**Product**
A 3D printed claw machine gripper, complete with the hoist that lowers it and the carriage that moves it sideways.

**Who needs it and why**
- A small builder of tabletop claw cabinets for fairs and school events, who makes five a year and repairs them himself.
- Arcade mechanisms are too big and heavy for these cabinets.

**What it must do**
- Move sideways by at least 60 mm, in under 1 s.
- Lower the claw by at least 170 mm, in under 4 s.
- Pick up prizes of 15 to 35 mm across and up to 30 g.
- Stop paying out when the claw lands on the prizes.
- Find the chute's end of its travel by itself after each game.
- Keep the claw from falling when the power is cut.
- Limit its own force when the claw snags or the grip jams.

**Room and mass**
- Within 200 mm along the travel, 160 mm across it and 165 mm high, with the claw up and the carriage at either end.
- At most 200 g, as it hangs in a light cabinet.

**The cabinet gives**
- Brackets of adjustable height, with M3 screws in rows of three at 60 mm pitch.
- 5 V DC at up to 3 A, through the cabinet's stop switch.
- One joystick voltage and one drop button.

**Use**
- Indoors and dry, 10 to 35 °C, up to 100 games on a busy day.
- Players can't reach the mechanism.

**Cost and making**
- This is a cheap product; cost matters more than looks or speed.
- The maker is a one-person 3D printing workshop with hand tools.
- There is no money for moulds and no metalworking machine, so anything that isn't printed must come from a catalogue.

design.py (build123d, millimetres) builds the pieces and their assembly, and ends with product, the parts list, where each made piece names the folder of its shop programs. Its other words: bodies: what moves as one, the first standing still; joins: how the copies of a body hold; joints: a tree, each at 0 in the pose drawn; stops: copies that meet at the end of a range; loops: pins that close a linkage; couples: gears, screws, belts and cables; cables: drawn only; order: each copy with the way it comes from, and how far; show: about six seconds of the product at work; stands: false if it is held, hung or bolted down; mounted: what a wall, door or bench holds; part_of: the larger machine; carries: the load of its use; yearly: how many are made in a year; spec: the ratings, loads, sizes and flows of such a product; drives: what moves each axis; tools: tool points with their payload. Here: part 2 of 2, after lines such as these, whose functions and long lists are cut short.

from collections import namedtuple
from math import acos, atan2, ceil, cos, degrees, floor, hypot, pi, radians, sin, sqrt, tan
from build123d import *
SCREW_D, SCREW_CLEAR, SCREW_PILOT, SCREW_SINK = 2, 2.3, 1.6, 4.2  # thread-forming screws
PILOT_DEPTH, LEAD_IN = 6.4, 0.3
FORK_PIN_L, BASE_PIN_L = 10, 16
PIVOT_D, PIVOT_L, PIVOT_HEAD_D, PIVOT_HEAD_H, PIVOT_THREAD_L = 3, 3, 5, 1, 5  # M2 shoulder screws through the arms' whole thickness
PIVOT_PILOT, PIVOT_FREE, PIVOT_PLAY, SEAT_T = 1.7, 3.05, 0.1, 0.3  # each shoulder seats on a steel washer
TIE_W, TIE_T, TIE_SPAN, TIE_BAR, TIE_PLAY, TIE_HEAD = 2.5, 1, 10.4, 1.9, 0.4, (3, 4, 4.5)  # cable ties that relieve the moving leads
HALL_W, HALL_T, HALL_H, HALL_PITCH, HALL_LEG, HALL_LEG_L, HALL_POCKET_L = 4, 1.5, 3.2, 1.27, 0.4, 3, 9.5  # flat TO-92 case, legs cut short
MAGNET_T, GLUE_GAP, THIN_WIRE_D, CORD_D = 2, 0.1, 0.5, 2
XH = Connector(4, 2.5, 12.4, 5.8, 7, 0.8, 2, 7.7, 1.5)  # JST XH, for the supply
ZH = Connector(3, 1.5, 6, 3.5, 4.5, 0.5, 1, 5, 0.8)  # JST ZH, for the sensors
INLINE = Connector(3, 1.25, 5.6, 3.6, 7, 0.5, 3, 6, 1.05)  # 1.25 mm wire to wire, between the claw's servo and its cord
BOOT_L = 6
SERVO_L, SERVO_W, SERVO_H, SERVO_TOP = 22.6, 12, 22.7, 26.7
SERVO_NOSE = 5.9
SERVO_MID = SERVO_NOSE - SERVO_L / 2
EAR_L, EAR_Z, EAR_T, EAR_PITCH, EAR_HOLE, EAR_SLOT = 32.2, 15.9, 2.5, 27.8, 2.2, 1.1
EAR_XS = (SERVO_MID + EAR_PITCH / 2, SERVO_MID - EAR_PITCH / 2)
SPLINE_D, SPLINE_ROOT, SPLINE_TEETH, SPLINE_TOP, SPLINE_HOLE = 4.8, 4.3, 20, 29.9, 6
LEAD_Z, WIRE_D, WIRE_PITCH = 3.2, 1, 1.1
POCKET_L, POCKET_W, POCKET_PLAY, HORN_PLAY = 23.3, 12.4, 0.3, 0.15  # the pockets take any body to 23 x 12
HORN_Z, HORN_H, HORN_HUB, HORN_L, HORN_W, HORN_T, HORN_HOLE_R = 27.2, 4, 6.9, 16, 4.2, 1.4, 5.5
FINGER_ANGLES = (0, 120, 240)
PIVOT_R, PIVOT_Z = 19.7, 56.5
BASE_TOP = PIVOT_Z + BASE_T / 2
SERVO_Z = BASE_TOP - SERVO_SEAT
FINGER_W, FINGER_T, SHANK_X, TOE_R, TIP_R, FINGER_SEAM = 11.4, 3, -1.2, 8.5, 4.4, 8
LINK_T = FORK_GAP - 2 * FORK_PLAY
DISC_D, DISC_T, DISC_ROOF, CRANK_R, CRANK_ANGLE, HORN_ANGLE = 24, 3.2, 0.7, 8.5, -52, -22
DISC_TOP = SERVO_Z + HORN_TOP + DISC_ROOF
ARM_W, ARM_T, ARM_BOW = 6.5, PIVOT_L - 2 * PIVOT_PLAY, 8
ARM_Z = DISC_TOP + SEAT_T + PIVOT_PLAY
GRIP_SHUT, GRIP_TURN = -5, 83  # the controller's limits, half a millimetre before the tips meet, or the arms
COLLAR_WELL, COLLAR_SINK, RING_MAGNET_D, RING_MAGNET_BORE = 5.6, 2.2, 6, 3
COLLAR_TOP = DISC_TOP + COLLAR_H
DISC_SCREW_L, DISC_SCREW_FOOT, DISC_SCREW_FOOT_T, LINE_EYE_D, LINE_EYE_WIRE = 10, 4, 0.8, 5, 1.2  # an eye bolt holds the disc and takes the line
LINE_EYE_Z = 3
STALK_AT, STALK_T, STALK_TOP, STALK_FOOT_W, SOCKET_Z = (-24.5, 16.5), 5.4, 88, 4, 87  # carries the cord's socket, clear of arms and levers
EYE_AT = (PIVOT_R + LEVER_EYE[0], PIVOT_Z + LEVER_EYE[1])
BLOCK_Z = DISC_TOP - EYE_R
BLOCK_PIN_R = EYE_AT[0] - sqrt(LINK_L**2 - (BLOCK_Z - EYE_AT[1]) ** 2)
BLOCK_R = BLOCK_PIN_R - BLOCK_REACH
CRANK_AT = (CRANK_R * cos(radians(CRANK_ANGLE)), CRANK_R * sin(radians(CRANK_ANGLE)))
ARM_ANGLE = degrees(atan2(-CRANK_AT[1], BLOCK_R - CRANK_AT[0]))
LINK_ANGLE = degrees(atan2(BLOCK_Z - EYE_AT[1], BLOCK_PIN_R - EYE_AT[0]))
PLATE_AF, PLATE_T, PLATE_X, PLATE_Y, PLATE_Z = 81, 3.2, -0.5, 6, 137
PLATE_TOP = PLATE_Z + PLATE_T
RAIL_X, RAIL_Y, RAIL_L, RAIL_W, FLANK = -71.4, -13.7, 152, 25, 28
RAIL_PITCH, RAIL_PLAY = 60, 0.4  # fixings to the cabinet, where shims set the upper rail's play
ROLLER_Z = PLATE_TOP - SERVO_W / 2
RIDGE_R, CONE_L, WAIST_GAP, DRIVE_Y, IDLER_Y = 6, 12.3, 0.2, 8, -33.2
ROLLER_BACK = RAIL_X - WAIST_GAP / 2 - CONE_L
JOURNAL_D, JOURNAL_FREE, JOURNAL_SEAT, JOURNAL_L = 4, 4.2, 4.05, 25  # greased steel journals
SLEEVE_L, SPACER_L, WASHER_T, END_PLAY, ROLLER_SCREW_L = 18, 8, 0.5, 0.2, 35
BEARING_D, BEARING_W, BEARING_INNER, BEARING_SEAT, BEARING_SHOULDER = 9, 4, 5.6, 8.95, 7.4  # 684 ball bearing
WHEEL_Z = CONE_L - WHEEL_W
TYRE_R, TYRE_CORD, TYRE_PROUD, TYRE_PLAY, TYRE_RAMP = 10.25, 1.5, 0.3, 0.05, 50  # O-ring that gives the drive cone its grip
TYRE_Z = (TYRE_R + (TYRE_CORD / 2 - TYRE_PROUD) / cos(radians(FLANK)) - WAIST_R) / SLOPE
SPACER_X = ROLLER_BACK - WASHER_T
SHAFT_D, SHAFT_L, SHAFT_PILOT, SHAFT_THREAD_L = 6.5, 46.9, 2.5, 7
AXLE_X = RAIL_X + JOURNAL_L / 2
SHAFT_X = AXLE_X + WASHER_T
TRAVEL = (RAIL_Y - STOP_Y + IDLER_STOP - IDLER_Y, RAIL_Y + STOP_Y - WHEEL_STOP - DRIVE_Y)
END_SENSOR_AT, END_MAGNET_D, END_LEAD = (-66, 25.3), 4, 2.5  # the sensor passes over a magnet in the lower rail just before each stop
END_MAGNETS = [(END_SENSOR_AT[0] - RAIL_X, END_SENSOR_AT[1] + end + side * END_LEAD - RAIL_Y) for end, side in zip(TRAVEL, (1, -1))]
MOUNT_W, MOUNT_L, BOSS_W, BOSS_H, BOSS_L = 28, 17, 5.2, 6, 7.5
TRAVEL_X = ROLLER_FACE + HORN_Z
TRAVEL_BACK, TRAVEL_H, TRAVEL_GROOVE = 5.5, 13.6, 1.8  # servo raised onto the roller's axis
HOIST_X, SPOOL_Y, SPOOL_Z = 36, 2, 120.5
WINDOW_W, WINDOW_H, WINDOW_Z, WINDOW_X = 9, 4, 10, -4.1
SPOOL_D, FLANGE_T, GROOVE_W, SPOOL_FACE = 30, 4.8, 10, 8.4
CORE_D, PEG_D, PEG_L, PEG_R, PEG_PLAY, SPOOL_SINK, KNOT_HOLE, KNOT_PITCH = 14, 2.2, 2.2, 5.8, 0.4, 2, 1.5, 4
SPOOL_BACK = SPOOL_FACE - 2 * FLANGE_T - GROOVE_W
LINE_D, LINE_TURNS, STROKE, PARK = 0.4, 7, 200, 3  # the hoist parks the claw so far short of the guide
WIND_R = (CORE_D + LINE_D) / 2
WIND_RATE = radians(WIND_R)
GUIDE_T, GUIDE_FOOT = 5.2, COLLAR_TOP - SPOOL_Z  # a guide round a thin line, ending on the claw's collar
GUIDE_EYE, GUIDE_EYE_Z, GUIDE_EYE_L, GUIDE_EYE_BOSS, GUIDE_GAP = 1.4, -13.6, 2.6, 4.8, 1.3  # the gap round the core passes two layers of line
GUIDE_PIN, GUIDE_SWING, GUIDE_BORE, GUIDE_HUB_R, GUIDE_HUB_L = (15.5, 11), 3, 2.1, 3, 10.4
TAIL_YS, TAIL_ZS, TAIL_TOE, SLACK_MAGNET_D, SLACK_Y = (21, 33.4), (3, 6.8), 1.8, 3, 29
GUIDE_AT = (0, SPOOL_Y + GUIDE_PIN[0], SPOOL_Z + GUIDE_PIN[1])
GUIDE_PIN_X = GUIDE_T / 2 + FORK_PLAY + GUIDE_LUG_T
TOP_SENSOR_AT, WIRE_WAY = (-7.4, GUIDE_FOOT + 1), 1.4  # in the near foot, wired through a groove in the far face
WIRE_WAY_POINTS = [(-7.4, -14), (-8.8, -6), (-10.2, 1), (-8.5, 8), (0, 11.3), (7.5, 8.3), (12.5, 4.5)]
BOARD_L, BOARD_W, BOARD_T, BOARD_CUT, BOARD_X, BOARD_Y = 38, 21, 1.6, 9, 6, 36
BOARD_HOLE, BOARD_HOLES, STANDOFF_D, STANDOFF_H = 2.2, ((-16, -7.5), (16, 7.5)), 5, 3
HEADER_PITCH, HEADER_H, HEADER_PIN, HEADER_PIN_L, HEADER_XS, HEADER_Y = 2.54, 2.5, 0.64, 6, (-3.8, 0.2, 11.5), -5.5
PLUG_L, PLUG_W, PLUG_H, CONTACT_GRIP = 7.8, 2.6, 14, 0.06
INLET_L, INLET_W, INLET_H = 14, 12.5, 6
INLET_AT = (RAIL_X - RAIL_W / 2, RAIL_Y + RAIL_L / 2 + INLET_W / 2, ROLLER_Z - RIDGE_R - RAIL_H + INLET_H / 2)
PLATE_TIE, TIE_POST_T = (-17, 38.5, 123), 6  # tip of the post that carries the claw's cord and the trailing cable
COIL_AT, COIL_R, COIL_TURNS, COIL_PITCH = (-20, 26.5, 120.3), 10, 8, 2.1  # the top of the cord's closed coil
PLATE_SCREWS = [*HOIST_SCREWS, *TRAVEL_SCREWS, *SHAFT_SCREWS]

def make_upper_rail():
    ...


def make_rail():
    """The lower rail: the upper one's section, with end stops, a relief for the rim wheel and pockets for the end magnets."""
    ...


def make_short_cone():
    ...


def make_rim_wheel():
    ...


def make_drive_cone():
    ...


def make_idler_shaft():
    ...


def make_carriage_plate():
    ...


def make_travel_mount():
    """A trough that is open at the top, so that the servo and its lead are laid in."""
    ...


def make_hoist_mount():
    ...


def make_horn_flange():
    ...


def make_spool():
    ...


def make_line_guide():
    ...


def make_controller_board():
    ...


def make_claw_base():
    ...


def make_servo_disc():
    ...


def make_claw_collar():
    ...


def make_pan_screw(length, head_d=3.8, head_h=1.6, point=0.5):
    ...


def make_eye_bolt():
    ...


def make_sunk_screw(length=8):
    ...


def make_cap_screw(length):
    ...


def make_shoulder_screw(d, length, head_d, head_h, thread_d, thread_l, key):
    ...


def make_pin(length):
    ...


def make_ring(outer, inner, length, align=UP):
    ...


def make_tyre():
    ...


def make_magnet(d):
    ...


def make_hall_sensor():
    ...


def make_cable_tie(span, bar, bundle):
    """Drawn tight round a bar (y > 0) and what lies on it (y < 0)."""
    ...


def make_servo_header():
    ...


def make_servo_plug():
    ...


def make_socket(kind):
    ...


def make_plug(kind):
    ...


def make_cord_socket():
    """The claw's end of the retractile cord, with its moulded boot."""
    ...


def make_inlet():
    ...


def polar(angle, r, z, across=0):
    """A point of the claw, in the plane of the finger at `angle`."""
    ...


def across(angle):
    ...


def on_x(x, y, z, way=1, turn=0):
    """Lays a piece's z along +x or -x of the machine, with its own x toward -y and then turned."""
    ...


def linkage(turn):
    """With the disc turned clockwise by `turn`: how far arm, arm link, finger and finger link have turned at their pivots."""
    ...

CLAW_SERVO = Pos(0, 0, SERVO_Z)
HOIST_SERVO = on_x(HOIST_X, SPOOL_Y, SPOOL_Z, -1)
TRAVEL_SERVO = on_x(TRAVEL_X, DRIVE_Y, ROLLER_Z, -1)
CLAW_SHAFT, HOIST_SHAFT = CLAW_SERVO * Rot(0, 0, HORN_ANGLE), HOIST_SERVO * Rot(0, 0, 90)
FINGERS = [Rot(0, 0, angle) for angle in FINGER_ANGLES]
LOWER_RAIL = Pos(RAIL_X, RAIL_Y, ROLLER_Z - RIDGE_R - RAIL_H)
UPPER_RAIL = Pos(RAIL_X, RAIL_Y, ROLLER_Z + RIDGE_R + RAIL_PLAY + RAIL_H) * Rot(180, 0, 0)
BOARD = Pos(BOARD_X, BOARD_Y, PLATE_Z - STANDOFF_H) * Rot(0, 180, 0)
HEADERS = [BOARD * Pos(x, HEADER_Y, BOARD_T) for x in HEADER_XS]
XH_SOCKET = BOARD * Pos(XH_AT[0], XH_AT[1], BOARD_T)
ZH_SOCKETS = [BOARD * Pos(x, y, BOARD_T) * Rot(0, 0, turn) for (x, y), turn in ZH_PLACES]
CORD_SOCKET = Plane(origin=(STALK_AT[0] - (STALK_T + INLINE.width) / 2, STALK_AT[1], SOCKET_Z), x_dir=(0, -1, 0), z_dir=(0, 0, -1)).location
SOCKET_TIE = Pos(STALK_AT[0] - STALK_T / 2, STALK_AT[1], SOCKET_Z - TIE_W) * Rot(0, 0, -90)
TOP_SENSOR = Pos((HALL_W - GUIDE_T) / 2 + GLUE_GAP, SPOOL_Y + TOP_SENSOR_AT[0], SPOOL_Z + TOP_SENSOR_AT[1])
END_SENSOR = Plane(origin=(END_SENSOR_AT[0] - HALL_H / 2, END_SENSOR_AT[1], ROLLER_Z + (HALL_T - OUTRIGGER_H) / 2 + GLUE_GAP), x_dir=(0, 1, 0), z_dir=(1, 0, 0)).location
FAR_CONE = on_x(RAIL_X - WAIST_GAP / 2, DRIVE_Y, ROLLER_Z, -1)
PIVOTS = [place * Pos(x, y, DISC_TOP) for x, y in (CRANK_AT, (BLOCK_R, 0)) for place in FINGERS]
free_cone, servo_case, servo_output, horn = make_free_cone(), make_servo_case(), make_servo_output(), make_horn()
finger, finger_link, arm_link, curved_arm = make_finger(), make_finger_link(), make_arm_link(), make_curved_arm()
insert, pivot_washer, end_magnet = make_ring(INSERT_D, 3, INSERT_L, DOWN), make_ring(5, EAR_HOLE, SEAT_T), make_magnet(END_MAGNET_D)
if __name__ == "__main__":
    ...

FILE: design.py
    hall_sensor, sensor_socket, sensor_plug = make_hall_sensor(), make_socket(ZH), make_plug(ZH)
    ear_screw, board_screw, plate_screw = make_pan_screw(8), make_pan_screw(6), make_sunk_screw()
    pivot_screw = make_shoulder_screw(PIVOT_D, PIVOT_L, PIVOT_HEAD_D, PIVOT_HEAD_H, SCREW_D, PIVOT_THREAD_L, 1.5)
    base_pin, fork_pin, servo_header, servo_plug = make_pin(BASE_PIN_L), make_pin(FORK_PIN_L), make_servo_header(), make_servo_plug()
    ears = [(CLAW_SERVO, EAR_XS[0]), (CLAW_SERVO, EAR_XS[1]), (TRAVEL_SERVO, EAR_XS[0]), (TRAVEL_SERVO, EAR_XS[1]), (HOIST_SERVO, EAR_XS[1])]
    assembly = Compound(children=[
        LOWER_RAIL * make_rail(),  # Rail-1
        UPPER_RAIL * make_upper_rail(),  # Upper rail-1
        *[LOWER_RAIL * Pos(x, y, GLUE_GAP) * end_magnet for x, y in END_MAGNETS],  # End magnet
        *[place * Pos(0, k * RAIL_PITCH, 0) * Rot(180, 0, 0) * insert for place in (LOWER_RAIL, UPPER_RAIL) for k in (-1, 0, 1)],  # Rail insert
        Pos(PLATE_X, PLATE_Y, PLATE_Z) * make_carriage_plate(),  # Carriage plate-1
        *[Pos(x, y, PLATE_TOP - (SCREW_SINK - 4) / 2) * plate_screw for x, y in PLATE_SCREWS],  # Plate screw
        Pos(TRAVEL_X, DRIVE_Y, ROLLER_Z) * make_travel_mount(),  # Travel mount-1
        TRAVEL_SERVO * servo_case,  # Travel servo-1
        TRAVEL_SERVO * servo_output,  # Travel servo output-1
        on_x(RAIL_X + WAIST_GAP / 2, DRIVE_Y, ROLLER_Z) * make_drive_cone(),  # Drive cone-1
        on_x(RAIL_X + WAIST_GAP / 2 + TYRE_Z, DRIVE_Y, ROLLER_Z) * make_tyre(),  # Drive tyre-1
        FAR_CONE * make_short_cone(),  # Short cone-1
        FAR_CONE * make_rim_wheel(),  # Rim wheel-1
        on_x(ROLLER_BACK, DRIVE_Y, ROLLER_Z) * make_ring(BEARING_INNER, JOURNAL_D, BEARING_W),  # Wheel bearing inner-1
        on_x(ROLLER_BACK, DRIVE_Y, ROLLER_Z) * make_ring(BEARING_D, BEARING_INNER, BEARING_W),  # Wheel bearing outer-1
        on_x(ROLLER_BACK, DRIVE_Y, ROLLER_Z) * make_ring(JOURNAL_D, EAR_HOLE, SLEEVE_L),  # Roller sleeve-1
        on_x(ROLLER_BACK, DRIVE_Y, ROLLER_Z, -1) * make_ring(6, 2.7, WASHER_T),  # Roller washer-1
        on_x(SPACER_X, DRIVE_Y, ROLLER_Z, -1) * make_ring(JOURNAL_D, EAR_HOLE, SPACER_L),  # Roller journal-1
        on_x(SPACER_X - SPACER_L, DRIVE_Y, ROLLER_Z, -1) * make_cap_screw(ROLLER_SCREW_L),  # Roller screw-1
        *[on_x(RAIL_X + way * WAIST_GAP / 2, IDLER_Y, ROLLER_Z, way) * free_cone for way in (1, -1)],  # Free cone
        Pos(SHAFT_X, IDLER_Y, ROLLER_Z) * make_idler_shaft(),  # Idler shaft-1
        on_x(AXLE_X, IDLER_Y, ROLLER_Z) * make_ring(7, 3.2, WASHER_T),  # Idler washer-1
        on_x(AXLE_X, IDLER_Y, ROLLER_Z, -1) * make_shoulder_screw(JOURNAL_D, JOURNAL_L, 7, 3, 3, SHAFT_THREAD_L, 2),  # Idler axle-1
        Pos(HOIST_X, SPOOL_Y, SPOOL_Z) * make_hoist_mount(),  # Hoist mount-1
        HOIST_SERVO * servo_case,  # Hoist servo-1
        HOIST_SHAFT * servo_output,  # Hoist servo output-1
        on_x(SPOOL_FACE - FLANGE_T, SPOOL_Y, SPOOL_Z, turn=90) * make_horn_flange(),  # Spool flange-1
        on_x(SPOOL_BACK, SPOOL_Y, SPOOL_Z, turn=90) * make_spool(),  # Spool-1
        on_x(SPOOL_BACK + SPOOL_SINK, SPOOL_Y, SPOOL_Z, -1) * make_cap_screw(20),  # Spool screw-1
        Pos(0, SPOOL_Y, SPOOL_Z) * make_line_guide(),  # Line guide-1
        on_x(GUIDE_PIN_X, *GUIDE_AT[1:], -1) * base_pin,  # Guide pin-1
        Pos(0, SPOOL_Y + SLACK_Y, SPOOL_Z + TAIL_ZS[1] - MAGNET_T) * make_magnet(SLACK_MAGNET_D),  # Slack magnet-1
        TOP_SENSOR * hall_sensor,  # Claw-up sensor-1
        END_SENSOR * hall_sensor,  # End sensor-1
        BOARD * make_controller_board(),  # Controller board-1
        *[BOARD * Pos(x, y, BOARD_T) * board_screw for x, y in BOARD_HOLES],  # Board screw
        *[place * servo_header for place in HEADERS],  # Servo header
        *[place * Pos(0, 0, HEADER_H) * servo_plug for place in HEADERS],  # Servo plug
        XH_SOCKET * make_socket(XH),  # Supply socket-1
        XH_SOCKET * Pos(0, 0, XH.floor) * make_plug(XH),  # Supply plug-1
        *[place * sensor_socket for place in ZH_SOCKETS],  # Sensor socket
        *[place * Pos(0, 0, ZH.floor) * sensor_plug for place in ZH_SOCKETS],  # Sensor plug
        CORD_SOCKET * make_cord_socket(),  # Cord socket-1
        CORD_SOCKET * Pos(0, 0, INLINE.floor) * make_plug(INLINE),  # Claw plug-1
        Pos(INLET_AT) * make_inlet(),  # Power inlet-1
        Pos(0, 0, BASE_TOP) * make_claw_base(),  # Claw base-1
        CLAW_SERVO * servo_case,  # Claw servo-1
        CLAW_SHAFT * servo_output,  # Claw servo output-1
        *[shaft * Pos(0, 0, HORN_Z) * horn for shaft in (TRAVEL_SERVO, HOIST_SHAFT, CLAW_SHAFT)],  # Horn
        *[servo * Pos(x, 0, EAR_Z + EAR_T) * ear_screw for servo, x in ears],  # Ear screw
        Pos(0, 0, DISC_TOP) * make_servo_disc(),  # Servo disc-1
        Pos(0, 0, COLLAR_TOP) * make_claw_collar(),  # Claw collar-1
        Pos(0, 0, DISC_TOP + GLUE_GAP) * make_ring(RING_MAGNET_D, RING_MAGNET_BORE, MAGNET_T),  # Collar magnet-1
        Pos(0, 0, COLLAR_TOP - COLLAR_SINK) * make_eye_bolt(),  # Disc screw-1
        *[place * Pos(*CRANK_AT, ARM_Z) * Rot(0, 0, ARM_ANGLE) * curved_arm for place in FINGERS],  # Curved arm
        *[place * Pos(BLOCK_R, 0, BLOCK_Z) * arm_link for place in FINGERS],  # Arm link
        *[place * Pos(EYE_AT[0], 0, EYE_AT[1]) * Rot(0, -LINK_ANGLE, 0) * finger_link for place in FINGERS],  # Finger link
        *[place * Pos(PIVOT_R, 0, PIVOT_Z) * finger for place in FINGERS],  # Finger
        *[place * pivot_washer for place in PIVOTS],  # Pivot washer
        *[place * Pos(0, 0, SEAT_T) * pivot_screw for place in PIVOTS],  # Pivot screw
        *[place * Pos(PIVOT_R, BASE_PIN_L / 2, PIVOT_Z) * Rot(90, 0, 0) * base_pin for place in FINGERS],  # Base pin
        *[place * Pos(r, FORK_PIN_L / 2, z) * Rot(90, 0, 0) * fork_pin for r, z in (EYE_AT, (BLOCK_PIN_R, BLOCK_Z)) for place in FINGERS],  # Fork pin
        Plane(origin=PLATE_TIE, x_dir=(0, 1, 0), z_dir=(1, 0, 0)).location * make_cable_tie(TIE_SPAN, TIE_BAR, CORD_D),  # Cable tie-1
        SOCKET_TIE * make_cable_tie(INLINE.length, STALK_T, INLINE.width),  # Socket tie-1
    ])

# ---------------------------------------------------------------- product

ORANGE, RED, TAN, BLUE, GREEN, PALE_BLUE = "#d8722c plastic", "#b0142a plastic", "#a09c80 plastic", "#27408b plastic", "#2c9444 plastic", "#6ab4c8 plastic"
WINCH_SERVO = "SG90 size continuous-rotation micro servo, 4.8 to 6 V, 0.65 A, 0.18 N m at stall, 83 rpm"
GRIP_SERVO = "SG90 micro servo with potentiometer, 180 degrees, 4.8 to 6 V, 0.65 A, 0.18 N m at stall"
HALL = "linear Hall sensor DRV5055A2, TO-92, 5 V, 6 mA, 50 mV/mT"
CORD = "retractile cord, PUR, 2 mm, 3 x 0.06 mm2, 1 A, coil 22 x 17, 0.1 N at 200 mm of stretch, with moulded socket connector, 3 pins, 1.25 mm"
CABLE_TIE = {"bought": "cable tie 2.5 x 100, cut short", "material": "PA6", "finish": TAN, "grams": 0.1, "flexible": True}
LOCKED = "nylon patch"  # on every screw that turns or carries something turning; liquid thread lock would crack the PETG


def printed(folder, finish):
    return {"folder": folder, "material": "PETG", "finish": finish}


def thread(d, pitch, start, end, male=True):
    return [{"male": male, "d": d, "pitch": pitch, "from": [0, 0, start], "to": [0, 0, end]}]


def servo(name, finish):
    return {"bought": name, "finish": finish, "material": "ABS", "grams": 8.5}


def servo_shaft(name):
    return {"bought": name, "finish": "white plastic", "material": "acetal (POM)", "grams": 0.5, "threads": thread(2, 0.4, SPLINE_TOP, SPLINE_TOP - SPLINE_HOLE, male=False)}


def steel(name, **more):
    return {"bought": name, "material": "stainless steel 304", "finish": "stainless steel", **more}


def connector(name, finish, grams):
    return {"bought": name, "finish": finish, "grams": grams}


pieces = {
    "Rail": printed("rail", GREEN),
    "Upper rail": printed("upper_rail", GREEN),
    "Carriage plate": printed("carriage_plate", "#a0086a plastic"),
    "Travel mount": printed("travel_mount", RED),
    "Hoist mount": printed("hoist_mount", RED),
    "Drive cone": printed("drive_cone", ORANGE),
    "Free cone": printed("free_cone", ORANGE),
    "Short cone": printed("short_cone", ORANGE),
    "Rim wheel": printed("rim_wheel", ORANGE),
    "Idler shaft": printed("idler_shaft", ORANGE),
    "Spool": printed("spool", ORANGE),
    "Spool flange": printed("spool_flange", ORANGE),
    "Line guide": printed("line_guide", PALE_BLUE),
    "Claw collar": printed("claw_collar", PALE_BLUE),
    "Claw base": printed("claw_base", TAN),
    "Servo disc": printed("servo_disc", TAN),
    "Curved arm": printed("curved_arm", TAN),
    "Arm link": printed("arm_link", TAN),
    "Finger link": printed("finger_link", TAN),
    "Finger": printed("finger", TAN),
    "Controller board": {"folder": "controller_board", "material": "FR4", "finish": "green"},
    "Travel servo": servo(WINCH_SERVO, BLUE),
    "Travel servo output": servo_shaft(WINCH_SERVO),
    "Hoist servo": servo(WINCH_SERVO, BLUE),
    "Hoist servo output": servo_shaft(WINCH_SERVO),
    "Claw servo": servo(GRIP_SERVO, TAN),
    "Claw servo output": servo_shaft(GRIP_SERVO),
    "Horn": {"bought": "micro servo horn, two arms, 20 teeth, clipped to 16 mm", "material": "acetal (POM)", "finish": "black plastic", "grams": 0.2},
    "Drive tyre": {"bought": "O-ring 18 x 1.5, NBR 70 Shore A", "material": "rubber NBR", "finish": "black rubber", "grams": 0.13},  # stretched 5 % onto its groove
    "Cable tie": CABLE_TIE,
    "Socket tie": CABLE_TIE,
    "Rail insert": {"bought": "INSERT M3x4"},
    "Plate screw": steel("countersunk thread-forming screw for plastics 2 x 8", threads=thread(2, -0.9, -1, -8)),
    "Ear screw": {"bought": "TAPPING 2x8"},
    "Board screw": {"bought": "TAPPING 2x6"},
    "Disc screw": steel(f"eye bolt M2 x 10 with shoulder, {LOCKED}", threads=thread(2, 0.4, 0, -DISC_SCREW_L)),
    "Spool screw": {"bought": f"ISO4762 M2x20, {LOCKED}"},
    "Roller screw": {"bought": f"ISO4762 M2x{ROLLER_SCREW_L}, {LOCKED}"},
    "Roller washer": {"bought": "ISO7089 M2.5"},  # a size up, to cover the bearing's inner ring
    "Roller sleeve": steel("round spacer 4 x 2.2 x 18"),
    "Roller journal": steel(f"round spacer 4 x 2.2 x {SPACER_L}"),
    "Wheel bearing inner": {"bought": "BEARING 684"},
    "Wheel bearing outer": {"bought": "BEARING 684"},
    "Idler washer": {"bought": "ISO7089 M3"},
    "Pivot washer": {"bought": "ISO7089 M2"},
    "Idler axle": steel(f"shoulder screw 4 x 25, M3, {LOCKED}", threads=thread(3, -0.5, 0, -SHAFT_THREAD_L)),
    "Pivot screw": steel(f"low-head shoulder screw 3 x 3, M2, {LOCKED}", threads=thread(2, -0.4, 0, -PIVOT_THREAD_L)),
    "Base pin": {"bought": "ISO2338 2x16"},
    "Guide pin": {"bought": "ISO2338 2x16"},
    "End magnet": {"bought": "MAGNET 4x2"},  # north up at the chute's end, south up at the other
    "Slack magnet": {"bought": "MAGNET 3x2"},
    "Collar magnet": {"bought": "ring magnet 6 x 3 x 2, NdFeB N42, magnetised along its axis", "finish": "nickel", "grams": 0.3},
    "Claw-up sensor": {"bought": HALL, "finish": "black plastic", "grams": 0.1},
    "End sensor": {"bought": HALL, "finish": "black plastic", "grams": 0.1},
    "Fork pin": {"bought": "ISO2338 2x10"},
    "Servo header": connector("pin header connector, 3 pins, 2.54 mm, 3 A", "black plastic", 0.2),
    "Servo plug": connector("servo lead connector with crimp terminals, 3 pins, 2.54 mm, 3 A", "black plastic", 0.4),
    "Supply socket": connector("JST XH connector B4B-XH-A, 4 pins, 3 A", "white plastic", 0.5),
    "Supply plug": connector("JST XH connector XHP-4 with crimp terminals, 4 pins, 3 A", "white plastic", 0.4),
    "Sensor socket": connector("JST ZH connector B3B-ZR, 3 pins, 1 A", "white plastic", 0.1),
    "Sensor plug": connector("JST ZH connector ZHR-3 with crimp terminals, 3 pins, 1 A", "white plastic", 0.1),
    "Cord socket": connector(CORD, "black plastic", 0.2),  # the cord itself is among the cables
    "Claw plug": connector("wire-to-wire connector with crimp terminals, 3 pins, 1.25 mm, 1 A", "white plastic", 0.1),
    "Power inlet": connector("JST SM panel connector, 4 pins, 5 V 3 A supply inlet", "black plastic", 1.2),
}

EACH = (1, 2, 3)
X, Y, Z = (1, 0, 0), (0, 1, 0), (0, 0, 1)
NX, NY, NZ = (-1, 0, 0), (0, -1, 0), (0, 0, -1)


def copies(name, *numbers):
    return [f"{name}-{n}" for n in numbers]


bodies = {
    "track": ["Rail-1", "Upper rail-1", "Power inlet-1", *copies("Rail insert", *range(1, 7)), *copies("End magnet", 1, 2)],
    "carriage": ["Carriage plate-1", "Travel mount-1", "Travel servo-1", "Hoist mount-1", "Hoist servo-1", "Guide pin-1", "Idler shaft-1", "Idler washer-1", "Idler axle-1",
                 "Controller board-1", "Supply socket-1", "Supply plug-1", "End sensor-1", "Cable tie-1", *copies("Servo header", *EACH), *copies("Servo plug", *EACH),
                 *copies("Sensor socket", 1, 2), *copies("Sensor plug", 1, 2), *copies("Plate screw", *range(1, 7)), *copies("Board screw", 1, 2), *copies("Ear screw", 3, 4, 5)],
    "drive roller": ["Travel servo output-1", "Horn-1", "Drive cone-1", "Drive tyre-1", "Roller sleeve-1", "Wheel bearing inner-1", "Roller washer-1", "Roller journal-1", "Roller screw-1"],
    "short cone": ["Short cone-1"],
    "rim wheel": ["Rim wheel-1", "Wheel bearing outer-1"],
    **{f"free cone {n}": [f"Free cone-{n}"] for n in (1, 2)},
    "spool": ["Hoist servo output-1", "Horn-2", "Spool flange-1", "Spool-1", "Spool screw-1"],
    "guide": ["Line guide-1", "Slack magnet-1", "Claw-up sensor-1"],
    "claw": ["Claw base-1", "Claw servo-1", "Cord socket-1", "Claw plug-1", "Socket tie-1", *copies("Ear screw", 1, 2), *copies("Base pin", *EACH)],
    "disc": ["Claw servo output-1", "Horn-3", "Servo disc-1", "Claw collar-1", "Collar magnet-1", "Disc screw-1", *copies("Pivot washer", *EACH), *copies("Pivot screw", *EACH)],
    **{f"arm {n}": [f"Curved arm-{n}"] for n in EACH},
    **{f"arm link {n}": [f"Arm link-{n}", f"Pivot washer-{n + 3}", f"Pivot screw-{n + 3}", f"Fork pin-{n + 3}"] for n in EACH},
    **{f"finger {n}": [f"Finger-{n}", f"Fork pin-{n}"] for n in EACH},
    **{f"finger link {n}": [f"Finger link-{n}"] for n in EACH},
}

joins = [
    *[[f"Rail insert-{n}", "Rail-1" if n < 4 else "Upper rail-1", "press"] for n in range(1, 7)],  # melted in hot and held by their knurls
    *[[f"Base pin-{n}", "Claw base-1", "glue"] for n in EACH],
    *[[f"Fork pin-{n}", f"Finger-{n}", "glue"] for n in EACH],
    *[[f"Fork pin-{n + 3}", f"Arm link-{n}", "glue"] for n in EACH],
    *[[f"Servo header-{n}", "Controller board-1", "solder"] for n in EACH],
    *[[f"Servo plug-{n}", f"Servo header-{n}", "press"] for n in EACH],  # plugged by hand and held by the contacts' springs
    ["Supply socket-1", "Controller board-1", "solder"],
    ["Supply plug-1", "Supply socket-1", "press"],  # plugged by hand and held by its friction ribs
    ["Cable tie-1", "Carriage plate-1", "tie"],
    ["Socket tie-1", "Claw base-1", "tie"],
    ["Socket tie-1", "Cord socket-1", "tie"],
    ["Claw plug-1", "Cord socket-1", "press"],  # plugged by hand and held by its friction ribs
    *[[f"Sensor socket-{n}", "Controller board-1", "solder"] for n in (1, 2)],
    *[[f"Sensor plug-{n}", f"Sensor socket-{n}", "press"] for n in (1, 2)],  # likewise
    *[[f"End magnet-{n}", "Rail-1", "glue"] for n in (1, 2)],
    ["End sensor-1", "Travel mount-1", "glue"],
    ["Claw-up sensor-1", "Line guide-1", "glue"],
    ["Slack magnet-1", "Line guide-1", "glue"],
    ["Collar magnet-1", "Claw collar-1", "glue"],
    ["Guide pin-1", "Carriage plate-1", "glue"],
    ["Wheel bearing outer-1", "Rim wheel-1", "press"],
]


def hinge(name, on, moves, at, axis, **more):
    return {"name": name, "type": "hinge", "on": on, "moves": moves, "at": at, "axis": axis, **more}


def swing(k):
    """The range of the linkage's k-th pivot over the disc's stroke."""
    angles = [linkage(turn)[k] for turn in range(GRIP_SHUT, GRIP_TURN + 1)]
    return [floor(min(angles)), ceil(max(angles))]


GUIDE_EYE_AT = (0, 0, SPOOL_Z + GUIDE_EYE_Z)
REACH, PARKED = round(0.6 * STROKE / WIND_RATE), round(PARK / WIND_RATE)
joints = [
    {"name": "travel", "type": "slide", "on": "track", "moves": "carriage", "at": (RAIL_X, DRIVE_Y, ROLLER_Z), "axis": Y, "range": [round(end, 1) for end in TRAVEL]},
    hinge("drive roller", "carriage", "drive roller", (TRAVEL_X - SERVO_TOP, DRIVE_Y, ROLLER_Z), NX),
    hinge("short cone", "carriage", "short cone", (RAIL_X - WHEEL_Z / 2, DRIVE_Y, ROLLER_Z), NX),
    hinge("rim wheel", "carriage", "rim wheel", (ROLLER_BACK + BEARING_W / 2, DRIVE_Y, ROLLER_Z), X),
    *[hinge(f"free cone {n}", "carriage", f"free cone {n}", (RAIL_X + way * CONE_L / 2, IDLER_Y, ROLLER_Z), NX) for n, way in ((1, 1), (2, -1))],
    hinge("spool", "carriage", "spool", (HOIST_X - SERVO_TOP, SPOOL_Y, SPOOL_Z), X, range=[0, round(STROKE / WIND_RATE)]),
    hinge("guide", "carriage", "guide", GUIDE_AT, X, range=[0, GUIDE_SWING], holds_by="load", after={"spool": REACH}),  # the line's pull holds it up
    {"name": "hoist", "type": "cord", "on": "carriage", "moves": "claw", "at": GUIDE_EYE_AT, "axis": NZ, "range": [0, STROKE]},  # the line holds the disc's eye bolt, on the claw's axis
    hinge("grip", "claw", "disc", (0, 0, SERVO_Z + SERVO_TOP), NZ, range=[GRIP_SHUT, GRIP_TURN]),
]
for n, angle in zip(EACH, FINGER_ANGLES):
    inward = across(angle + 180)
    joints += [
        hinge(f"arm {n}", "disc", f"arm {n}", polar(angle + CRANK_ANGLE, CRANK_R, ARM_Z + ARM_T / 2), Z, range=swing(0)),
        hinge(f"arm link {n}", f"arm {n}", f"arm link {n}", polar(angle, BLOCK_R, ARM_Z + ARM_T / 2), Z, range=swing(1)),
        hinge(f"finger {n}", "claw", f"finger {n}", polar(angle, PIVOT_R, PIVOT_Z), inward, range=swing(2)),
        hinge(f"finger link {n}", f"finger {n}", f"finger link {n}", polar(angle, *EYE_AT), inward, range=swing(3)),
    ]

STALL, LASTING, SERVO_SPEED = 0.18, 0.06, 500  # N m and degrees a second, at 4.8 V
ROLL_R = TYRE_R + TYRE_CORD / 2 - TYRE_PROUD
drives = [
    {"joint": "travel", "by": ["Travel servo-1", "Travel servo output-1"], "rated": 1, "peak": 1.5, "speed": round(radians(SERVO_SPEED) * ROLL_R)},  # the tyre slips before the servo stalls
    {"joint": "spool", "by": ["Hoist servo-1", "Hoist servo output-1"], "rated": LASTING, "peak": STALL, "speed": SERVO_SPEED},
    {"joint": "grip", "by": ["Claw servo-1", "Claw servo output-1"], "rated": LASTING, "peak": STALL, "speed": SERVO_SPEED},
]

# Cable ways; the servos' leads are cut to length and crimped to their plugs
LOOP_OUT, U_R, CORE_WIRE_D, CORE_PITCH, CORD_CORE_D = 4, 4.5, 1.2, 1.3, 0.7
WIRES = ((1, "#e08a30 plastic"), (0, "#c02018 plastic"), (-1, "#33261e plastic"))  # signal, +5 V, ground
SENSOR_WIRES = ((1, "#e08a30 plastic"), (0, "#33261e plastic"), (-1, "#c02018 plastic"))  # output, ground, +5 V
CORES = ((-1.5, "#c02018 plastic"), (-0.5, "black plastic"), (0.5, "#d8c030 plastic"), (1.5, "white plastic"))  # +5 V, ground, stick, button
PLUG_END = PLATE_Z - STANDOFF_H - BOARD_T - HEADER_H - PLUG_H
HOIST_PLUG_X, CLAW_PLUG_X, TRAVEL_PLUG_X = [BOARD_X - x for x in HEADER_XS]
PLUG_Y = BOARD_Y + HEADER_Y
CORD_LANE, CORE_LANE, SENSOR_LANE = -3.4, 0.6, 4.2  # across the plate's tie


def cable(d, finish, *runs):
    return {"d": d, "finish": finish, "through": [[body, at, way] for body, points in runs for at, way in points]}


def spot(place, x, z):
    return tuple(round(v, 3) for v in (place * Pos(x, 0, z)).position)


def hoist_wire(k):
    x, y, z = HOIST_X - LEAD_Z, SPOOL_Y - SERVO_NOSE, SPOOL_Z + k * WIRE_PITCH
    r, pin = WINDOW_Z / 2 - k * WIRE_PITCH, PLUG_Y - k * HEADER_PITCH
    high = z + 2 * r
    return [((x, y, z), NY), ((x, y - LOOP_OUT, z), NY), ((x, y - LOOP_OUT - r, z + r), Z), ((x, y - LOOP_OUT, high), Y), ((x, y + MOUNT_W, high), Y),
            ((HOIST_PLUG_X + 4 * U_R, pin, 123), (-1, 0, -2)), ((HOIST_PLUG_X + 2 * U_R, pin, PLUG_END - 3), (-1, 0, -1)),
            ((HOIST_PLUG_X + U_R, pin, PLUG_END - U_R), NX), ((HOIST_PLUG_X, pin, PLUG_END), Z)]


def travel_wire(k):
    x, y, z = TRAVEL_X - LEAD_Z, DRIVE_Y - SERVO_NOSE, ROLLER_Z + k * WIRE_PITCH
    low, step, pin = ROLLER_Z - POCKET_W / 2 - TRAVEL_GROOVE / 2, k * WIRE_PITCH, PLUG_Y - k * HEADER_PITCH
    r, down = (z - low) / 2, PLUG_Y - 2 * U_R - 1
    return [((x, y, z), NY), ((x, y - LOOP_OUT, z), NY), ((x + step / 2, y - LOOP_OUT - r, z - r), NZ), ((x + step, y - LOOP_OUT, low), Y), ((x + step, y + MOUNT_W - 2.5, low), Y),
            ((x + 7, 32 - step / 2, low + 1 + step), X), ((COIL_AT[0], 31.5, low + 1 + step), X), ((-13.5, 26, low - 1.5 + step), (1, -2, -1)), ((TRAVEL_PLUG_X + step, down, PLUG_END), NZ),
            ((TRAVEL_PLUG_X + step / 2, (down + pin) / 2, PLUG_END - (pin - down) / 2), Y), ((TRAVEL_PLUG_X, pin, PLUG_END), Z)]


def under_tie(across_it, d, way):
    """Two points of a wire that runs along x under the plate's tie post."""
    x, y, z = PLATE_TIE
    return [((x + side * way[0] * TIE_POST_T / 2, y + across_it, z - d / 2), way) for side in (-1, 1)]


def claw_wire(k):
    """The claw servo's own lead: out through the arch, round the servo, and up the stalk to its plug."""
    low, step, post = SERVO_Z + LEAD_Z, k * WIRE_PITCH, SERVO_MID + EAR_L / 2
    x, y, z = end = spot(CORD_SOCKET, -k * INLINE.pitch, INLINE.floor + INLINE.plug)
    side = 2 * U_R + step
    return [((SERVO_NOSE, -step, low), X), ((post - 1, -step, low), X), ((post + U_R - 1 + step, U_R, low), Y), ((post - 1, side, low), NX),
            ((STALK_AT[0] + 1, side, low), NX), ((x - 0.5, side + 3, low + 5), (-0.3, 1, 1.5)), ((x, y, z - 2), Z), (end, Z)]


def claw_cord():
    """From the socket on the claw, up the closed coil round the mandrel, and through the plate's tie."""
    x, y, top = COIL_AT
    rise = COIL_PITCH / (2 * pi)
    quarters = [n * pi / 2 for n in range(4 * COIL_TURNS + 1)]
    coil = [((x - COIL_R * cos(a), y + COIL_R * sin(a), top - COIL_TURNS * COIL_PITCH + rise * a), (COIL_R * sin(a), COIL_R * cos(a), rise)) for a in quarters]
    return ("claw", [(spot(CORD_SOCKET, 0, -BOOT_L), Z)]), ("carriage", coil + under_tie(CORD_LANE, CORD_D, X))


def cord_core(k):
    """Past the tie the cord is stripped, and its three cores go to their plug."""
    (x, y, z), _ = under_tie(CORD_LANE, CORD_D, X)[1]
    pin, step = PLUG_Y - k * HEADER_PITCH, k * CORD_CORE_D
    return [((x, y - step, z), X), ((CLAW_PLUG_X - 12, y + 0.8 - step, z - 2), (2, 0, -1)), ((CLAW_PLUG_X - 6, pin + 3, PLUG_END - 2), (1, -1, -1)), ((CLAW_PLUG_X - 2.5, pin, PLUG_END - 3.5), X), ((CLAW_PLUG_X, pin, PLUG_END), Z)]


def top_sensor_wire(k):
    """Up the guide's groove, then a soft loop from beside its pin to the board."""
    leg, end = spot(TOP_SENSOR, k * HALL_PITCH, HALL_H + HALL_LEG_L), spot(ZH_SOCKETS[0], k * ZH.pitch, ZH.floor + ZH.plug)
    x, aside = (WIRE_WAY - GUIDE_T) / 2 + k * THIN_WIRE_D * 0.8, THIN_WIRE_D * (abs(k) - 0.5) * 0.6
    way, groove = Edge.make_spline([Vector(0, SPOOL_Y + y, SPOOL_Z + z) for y, z in WIRE_WAY_POINTS]), []
    for n in range(9):
        at, along = way @ (n / 10 + 0.06), way % (n / 10 + 0.06)
        groove.append(((x, round(at.Y + aside * along.Z, 2), round(at.Z - aside * along.Y, 2)), (0, round(along.Y, 2), round(along.Z, 2))))
    step = k * (THIN_WIRE_D + 0.05)
    loop = [((x - 2.2, 15, 124.8 + aside), (-1, 2, -1)), ((-4.5, 22, 124 + step), (-1, 2, 0)), ((-7.2, 25.2, 123.4 + step), (-1, 1, 0))]
    return ("guide", [(leg, Z), *groove]), ("carriage", [*loop, ((end[0] + (1 + k) / 2, end[1] - 2, end[2] - 3 + step), (-1 - k, 3, (1 + k) / 2)), (end, Z)])


def end_sensor_wire(k):
    """Along the outrigger, under its neck, and through the plate's tie to the board."""
    x, y, z = leg = spot(END_SENSOR, k * HALL_PITCH, HALL_H + HALL_LEG_L)
    end, step = spot(ZH_SOCKETS[1], k * ZH.pitch, ZH.floor + ZH.plug), k * (THIN_WIRE_D + 0.05)
    return [(leg, X), ((x + 4, END_SENSOR_AT[1] + step, z), X), ((x + 8.5 - step, 29, z - 2), (0, 2, -1)), ((x + 8.5 - step, 38, z - 3), Y), ((x + 16, 43 + step, z - 3), X),
            *under_tie(SENSOR_LANE + step, THIN_WIRE_D, X), ((end[0] - 3, end[1] + step, end[2] - 3.3), X), (end, Z)]

def trailing_core(k):
    """From the board through the tie, then a slack loop to the inlet at the end of the track."""
    x, y, z = end = spot(XH_SOCKET, -k * XH.pitch, XH.floor + XH.plug)
    ix, iy, iz = INLET_AT
    pin, step = k * XH.pitch, k * CORE_PITCH
    lane = PLATE_TIE[1] + CORE_LANE - step
    return (("carriage", [(spot(XH_SOCKET, -k * XH.pitch, 0), NZ), (end, NZ), ((x - 5, (y + lane) / 2, z - 6.4 - step), NX), *under_tie(CORE_LANE - step, CORE_WIRE_D, NX), ((-36 - step, 52, z - 10), (0, 1, -1))]),
            ("track", [((ix + 46 - step, iy + 2, iz - 26), (-1, 3, 0)), ((ix + 33, iy + 6 - step, iz - 12), (-1, 0, 2)), ((ix + INLET_L + 3, iy - pin, iz), NX), ((ix + INLET_L, iy - pin, iz), NX)]))


def wound_line():
    """From the knot round the flange's bridge, round the core to where the line leaves it."""
    pitch = 1.1 * LINE_D
    quarters = [k * pi / 2 for k in range(3, 4 * LINE_TURNS + 1)]
    coil = [((pitch * (a / (2 * pi) - LINE_TURNS), SPOOL_Y - WIND_R * cos(a), SPOOL_Z - WIND_R * sin(a)), (0, sin(a), -cos(a))) for a in quarters]
    y, z, inside = SPOOL_Y, SPOOL_Z - CORE_D / 2 - KNOT_HOLE, SPOOL_BACK + FLANGE_T
    bridge = [((inside + 1, y - KNOT_PITCH / 2, z), NY), ((inside, y - KNOT_PITCH, z), NX), ((SPOOL_BACK, y - KNOT_PITCH, z), NX), ((SPOOL_BACK - 1, y - KNOT_PITCH / 2, z), Y), ((SPOOL_BACK, y, z), X), ((inside, y, z), X)]
    return [*bridge, ((-4.5, y + WIND_R * sin(pi / 4), SPOOL_Z - WIND_R * cos(pi / 4)), (0.2, 1, 1)), ((-3.5, y + WIND_R, SPOOL_Z), Z), *coil]


KNOT_AT = (0, 0, COLLAR_TOP - COLLAR_SINK + LINE_EYE_Z + LINE_EYE_D / 2)  # a Palomar knot through the eye bolt
FALL = radians(22)  # the line's lean from the core to the guide's eye
LINE = PALE_BLUE  # braided polyethylene, 0.4 mm, breaks at 150 N

# Supply: 5 V, limited to 3 A, from the cabinet, through its stop switch, the trailing cable (24 AWG: +5 V, ground, stick, button) and J1.
# Each servo has its driver inside, takes 0.65 A at stall, and has a resettable fuse of its own that holds 0.75 A and trips at 1.5 A.
# Hoist servo: J2, F1, pulses from PB1, its own current at shunt R6 to PB0.
# Claw servo and its potentiometer: J3, F2, PB2, its own current at shunt R8 to PA3, by the retractile cord. Travel servo: J4, F3, PB3.
# Rail VCC, 5 V and 30 mA behind F4 (0.2 A), feeds the ATtiny1624 and three Hall sensors. Joystick: PA2. Drop button: PA1. There are no brakes.
# Claw-up sensor: J5, PA7. The hoist slows as the collar's magnet nears and parks 3 mm short; the guide's feet on the collar are only the backstop.
# Slack sensor: U2 on the board, PA6. The hoist stops paying out when the guide falls back.
# End sensor: J6, PA4. The travel stops before either lug, and the magnet's pole tells the chute's end from the other.
# The fingers are stopped, and a snagged hoist is cut, at that servo's lasting torque: 0.22 A, 22 mV at its shunt, amplified 16 times in the controller.
cables = [
    cable(LINE_D, LINE, ("spool", wound_line())),
    cable(LINE_D, LINE, ("carriage", [((0, SPOOL_Y - WIND_R, SPOOL_Z), NZ), ((0, SPOOL_Y - WIND_R * cos(FALL), SPOOL_Z - WIND_R * sin(FALL)), (0, sin(FALL), -cos(FALL))), (GUIDE_EYE_AT, (0, 0.3, -1))])),
    cable(LINE_D, LINE, ("carriage", [(GUIDE_EYE_AT, NZ)]), ("claw", [(KNOT_AT, NZ)])),
    *[cable(WIRE_D, colour, ("carriage", wire(k))) for wire in (hoist_wire, travel_wire) for k, colour in WIRES],
    *[cable(WIRE_D, colour, ("claw", claw_wire(k))) for k, colour in WIRES],
    cable(CORD_D, "black plastic", *claw_cord()),
    *[cable(CORD_CORE_D, colour, ("carriage", cord_core(k))) for k, colour in WIRES],
    *[cable(THIN_WIRE_D, colour, *top_sensor_wire(k)) for k, colour in SENSOR_WIRES],
    *[cable(THIN_WIRE_D, colour, ("carriage", end_sensor_wire(k))) for k, colour in SENSOR_WIRES],
    *[cable(CORE_WIRE_D, colour, *trailing_core(k)) for k, colour in CORES],
]


def put(what, way=None, travel=20):
    return {"put": [what] if isinstance(what, str) else what, **({"from": way, "travel": travel} if way else {})}


def group(name, *steps):
    return {"group": name, "steps": list(steps)}


def led(what, *moves):
    """Puts a piece in by several straight moves, listed from its place outward."""
    return {**put(what), "path": list(moves)}


def finger_steps(n, angle):
    outward, side = polar(angle, 1, 0), across(angle + 180)
    return [put(f"Finger-{n}", outward), put(f"Base pin-{n}", side), put(f"Finger link-{n}", Z), put(f"Fork pin-{n}", side), put(f"Arm link-{n}", Z), put(f"Fork pin-{n + 3}", side)]


# Each servo's plug is threaded first, and the leads are laid before their ties. The line is tied to the spool, wound on, led through the guide, and tied to the claw last
order = [
    group("hoist", put("Hoist mount-1"), put(["Hoist servo-1", "Hoist servo output-1"], NX, 25), put("Ear screw-5", NX), put("Horn-2", NX), put("Spool flange-1", NX)),
    group("drive cone", put("Drive cone-1"), put("Drive tyre-1", NX)),
    group("rim wheel", put("Rim wheel-1"), put(["Wheel bearing inner-1", "Wheel bearing outer-1"], NX)),
    group("travel", put("Travel mount-1"), put("End sensor-1", NZ), put(["Travel servo-1", "Travel servo output-1"], Z), put(copies("Ear screw", 3, 4), NX, 50),
          led("Horn-1", (-4, 0, 0), (0, 0, 20)), led("@drive cone", (-5, 0, 0), (0, 0, 30)), put("Short cone-1", Z, 30), put("@rim wheel", Z, 30),
          put("Roller sleeve-1", NX, 30), put("Roller washer-1", Z), put("Roller journal-1", NX), put("Roller screw-1", NX, 40)),
    group("idler axle", put("Idler axle-1"), put("Free cone-2", X, 40), put("Free cone-1", X, 30), put("Idler washer-1", X)),
    group("idler", put("Idler shaft-1"), put("@idler axle", NX)),
    group("board", put("Controller board-1"), put([*copies("Servo header", *EACH), "Supply socket-1", *copies("Sensor socket", 1, 2)], NZ)),
    group("guide", put("Line guide-1"), put("Slack magnet-1", Z), put("Claw-up sensor-1", NX)),
    group("carriage", put("Carriage plate-1"), put("@board", NZ, 45), put(copies("Board screw", 1, 2), NZ), put("@hoist", NZ), put(copies("Plate screw", 1, 2), Z),
          put("@guide", NZ, 45), put("Guide pin-1", NX, 35), put("Spool-1", NX, 50), put("Spool screw-1", NX, 35),
          put("@travel", NZ, 50), put(copies("Plate screw", 3, 4), Z), put("@idler", NZ), put(copies("Plate screw", 5, 6), Z),
          put([*copies("Servo plug", *EACH), "Supply plug-1", *copies("Sensor plug", 1, 2)], NZ), {**put("Cable tie-1"), "in_place": "tied"}),
    group("collar", put("Claw collar-1"), put("Collar magnet-1", NZ)),
    group("claw", put("Claw base-1"), led(["Claw servo-1", "Claw servo output-1"], (0, 0, 0.5), (0, 7.5, 0), (0, 0, 30)), put(copies("Ear screw", 1, 2), Z),
          *[step for n, angle in zip(EACH, FINGER_ANGLES) for step in finger_steps(n, angle)],
          put("Horn-3", Z), put("Servo disc-1", Z), put(copies("Pivot washer", *range(1, 7)), Z), put(copies("Curved arm", *EACH), Z), put(copies("Pivot screw", *range(1, 7)), Z),
          put("@collar", Z), put("Disc screw-1", Z), put("Cord socket-1", NX), put("Claw plug-1", NZ, 10), {**put("Socket tie-1"), "in_place": "tied"}),
    group("upper rail", put("Upper rail-1"), put(copies("Rail insert", 4, 5, 6), Z)),
    put("Rail-1"), put([*copies("Rail insert", *EACH), *copies("End magnet", 1, 2)], NZ), put("@carriage", Z, 50), put("@upper rail", Z), put("Power inlet-1", X), put("@claw", NZ, 30),
]

product = {
    "name": "Printed gripper with hoist and travel carriage",
    "yearly": 5,
    "pieces": pieces,
    "bodies": bodies,
    "joins": joins,
    "joints": joints,
    "stops": [{"joint": "travel", "at": round(TRAVEL[0], 1), "between": ["Free cone-2", "Rail-1"]},
              {"joint": "travel", "at": round(TRAVEL[1], 1), "between": ["Rim wheel-1", "Rail-1"]},
              {"joint": "spool", "at": 0, "between": ["Claw collar-1", "Line guide-1"]},
              {"joint": "guide", "at": 0, "between": ["Line guide-1", "Carriage plate-1"]},
              {"joint": "guide", "at": GUIDE_SWING, "between": ["Line guide-1", "Controller board-1"]}],
    "loops": [{"between": [f"finger link {n}", f"arm link {n}"], "at": polar(angle, BLOCK_PIN_R, BLOCK_Z, side * (LINK_T / 2 - LEAD_IN)), "axis": across(angle)}
              for n, angle in zip(EACH, FINGER_ANGLES) for side in (-1, 1)],  # one pin each, listed at both ends of its eye since it keeps the arm link square
    # The servo turns the tyre, which drives the carriage. The overhang presses the tyre on the lower rail and the rim wheel on the upper.
    # No piece touches both rails, so all of them roll and none rubs.
    "couples": [{"follows": "drive roller", "drive": "travel", "friction": True, "between": ["Drive tyre-1", "Rail-1"]},
                {"follows": "short cone", "drive": "travel", "friction": True, "between": ["Short cone-1", "Rail-1"]},
                {"follows": "rim wheel", "drive": "travel", "friction": True, "between": ["Rim wheel-1", "Upper rail-1"]},
                *[{"follows": f"free cone {n}", "drive": "travel", "friction": True, "between": [f"Free cone-{n}", "Rail-1"]} for n in (1, 2)],
                {"follows": "hoist", "drive": "spool", "ratio": round(WIND_RATE, 4), "drum": "Spool-1"}],
    "drives": drives,
    "tools": [{"on": "Finger-1", "at": polar(0, TIP_R + 2, FINGER_T), "payload_kg": 0.03}],  # all three fingers share the payload
    "cables": cables,
    "order": order,
    "show": [{"move": {"spool": PARKED}, "seconds": 0.1}, {"move": {"travel": 30, "grip": GRIP_TURN}, "seconds": 0.8}, {"move": {"spool": REACH}, "seconds": 2, "steady": True},
             {"move": {"grip": GRIP_SHUT}, "seconds": 0.4}, {"move": {"spool": PARKED}, "seconds": 2, "steady": True}, {"move": {"travel": -35}, "seconds": 0.9}, {"move": {"grip": GRIP_TURN}, "seconds": 0.4}],
    "stands": False,
    "mounted": ["Rail-1", "Upper rail-1", "Power inlet-1"],
    "part_of": "claw machine cabinet",
    "carries": [{"on": copies("Finger", *EACH), "newtons": 0.3}],
    "spec": {"grams": 140, "volts": 5, "watts": 10,
             "work": [{"drive": "grip", "by": "motor", "out": "finger 1", "travel": 17, "newtons": PIVOT_Z, "rated": 1000 * LASTING}]},  # 1 N at the tip
}
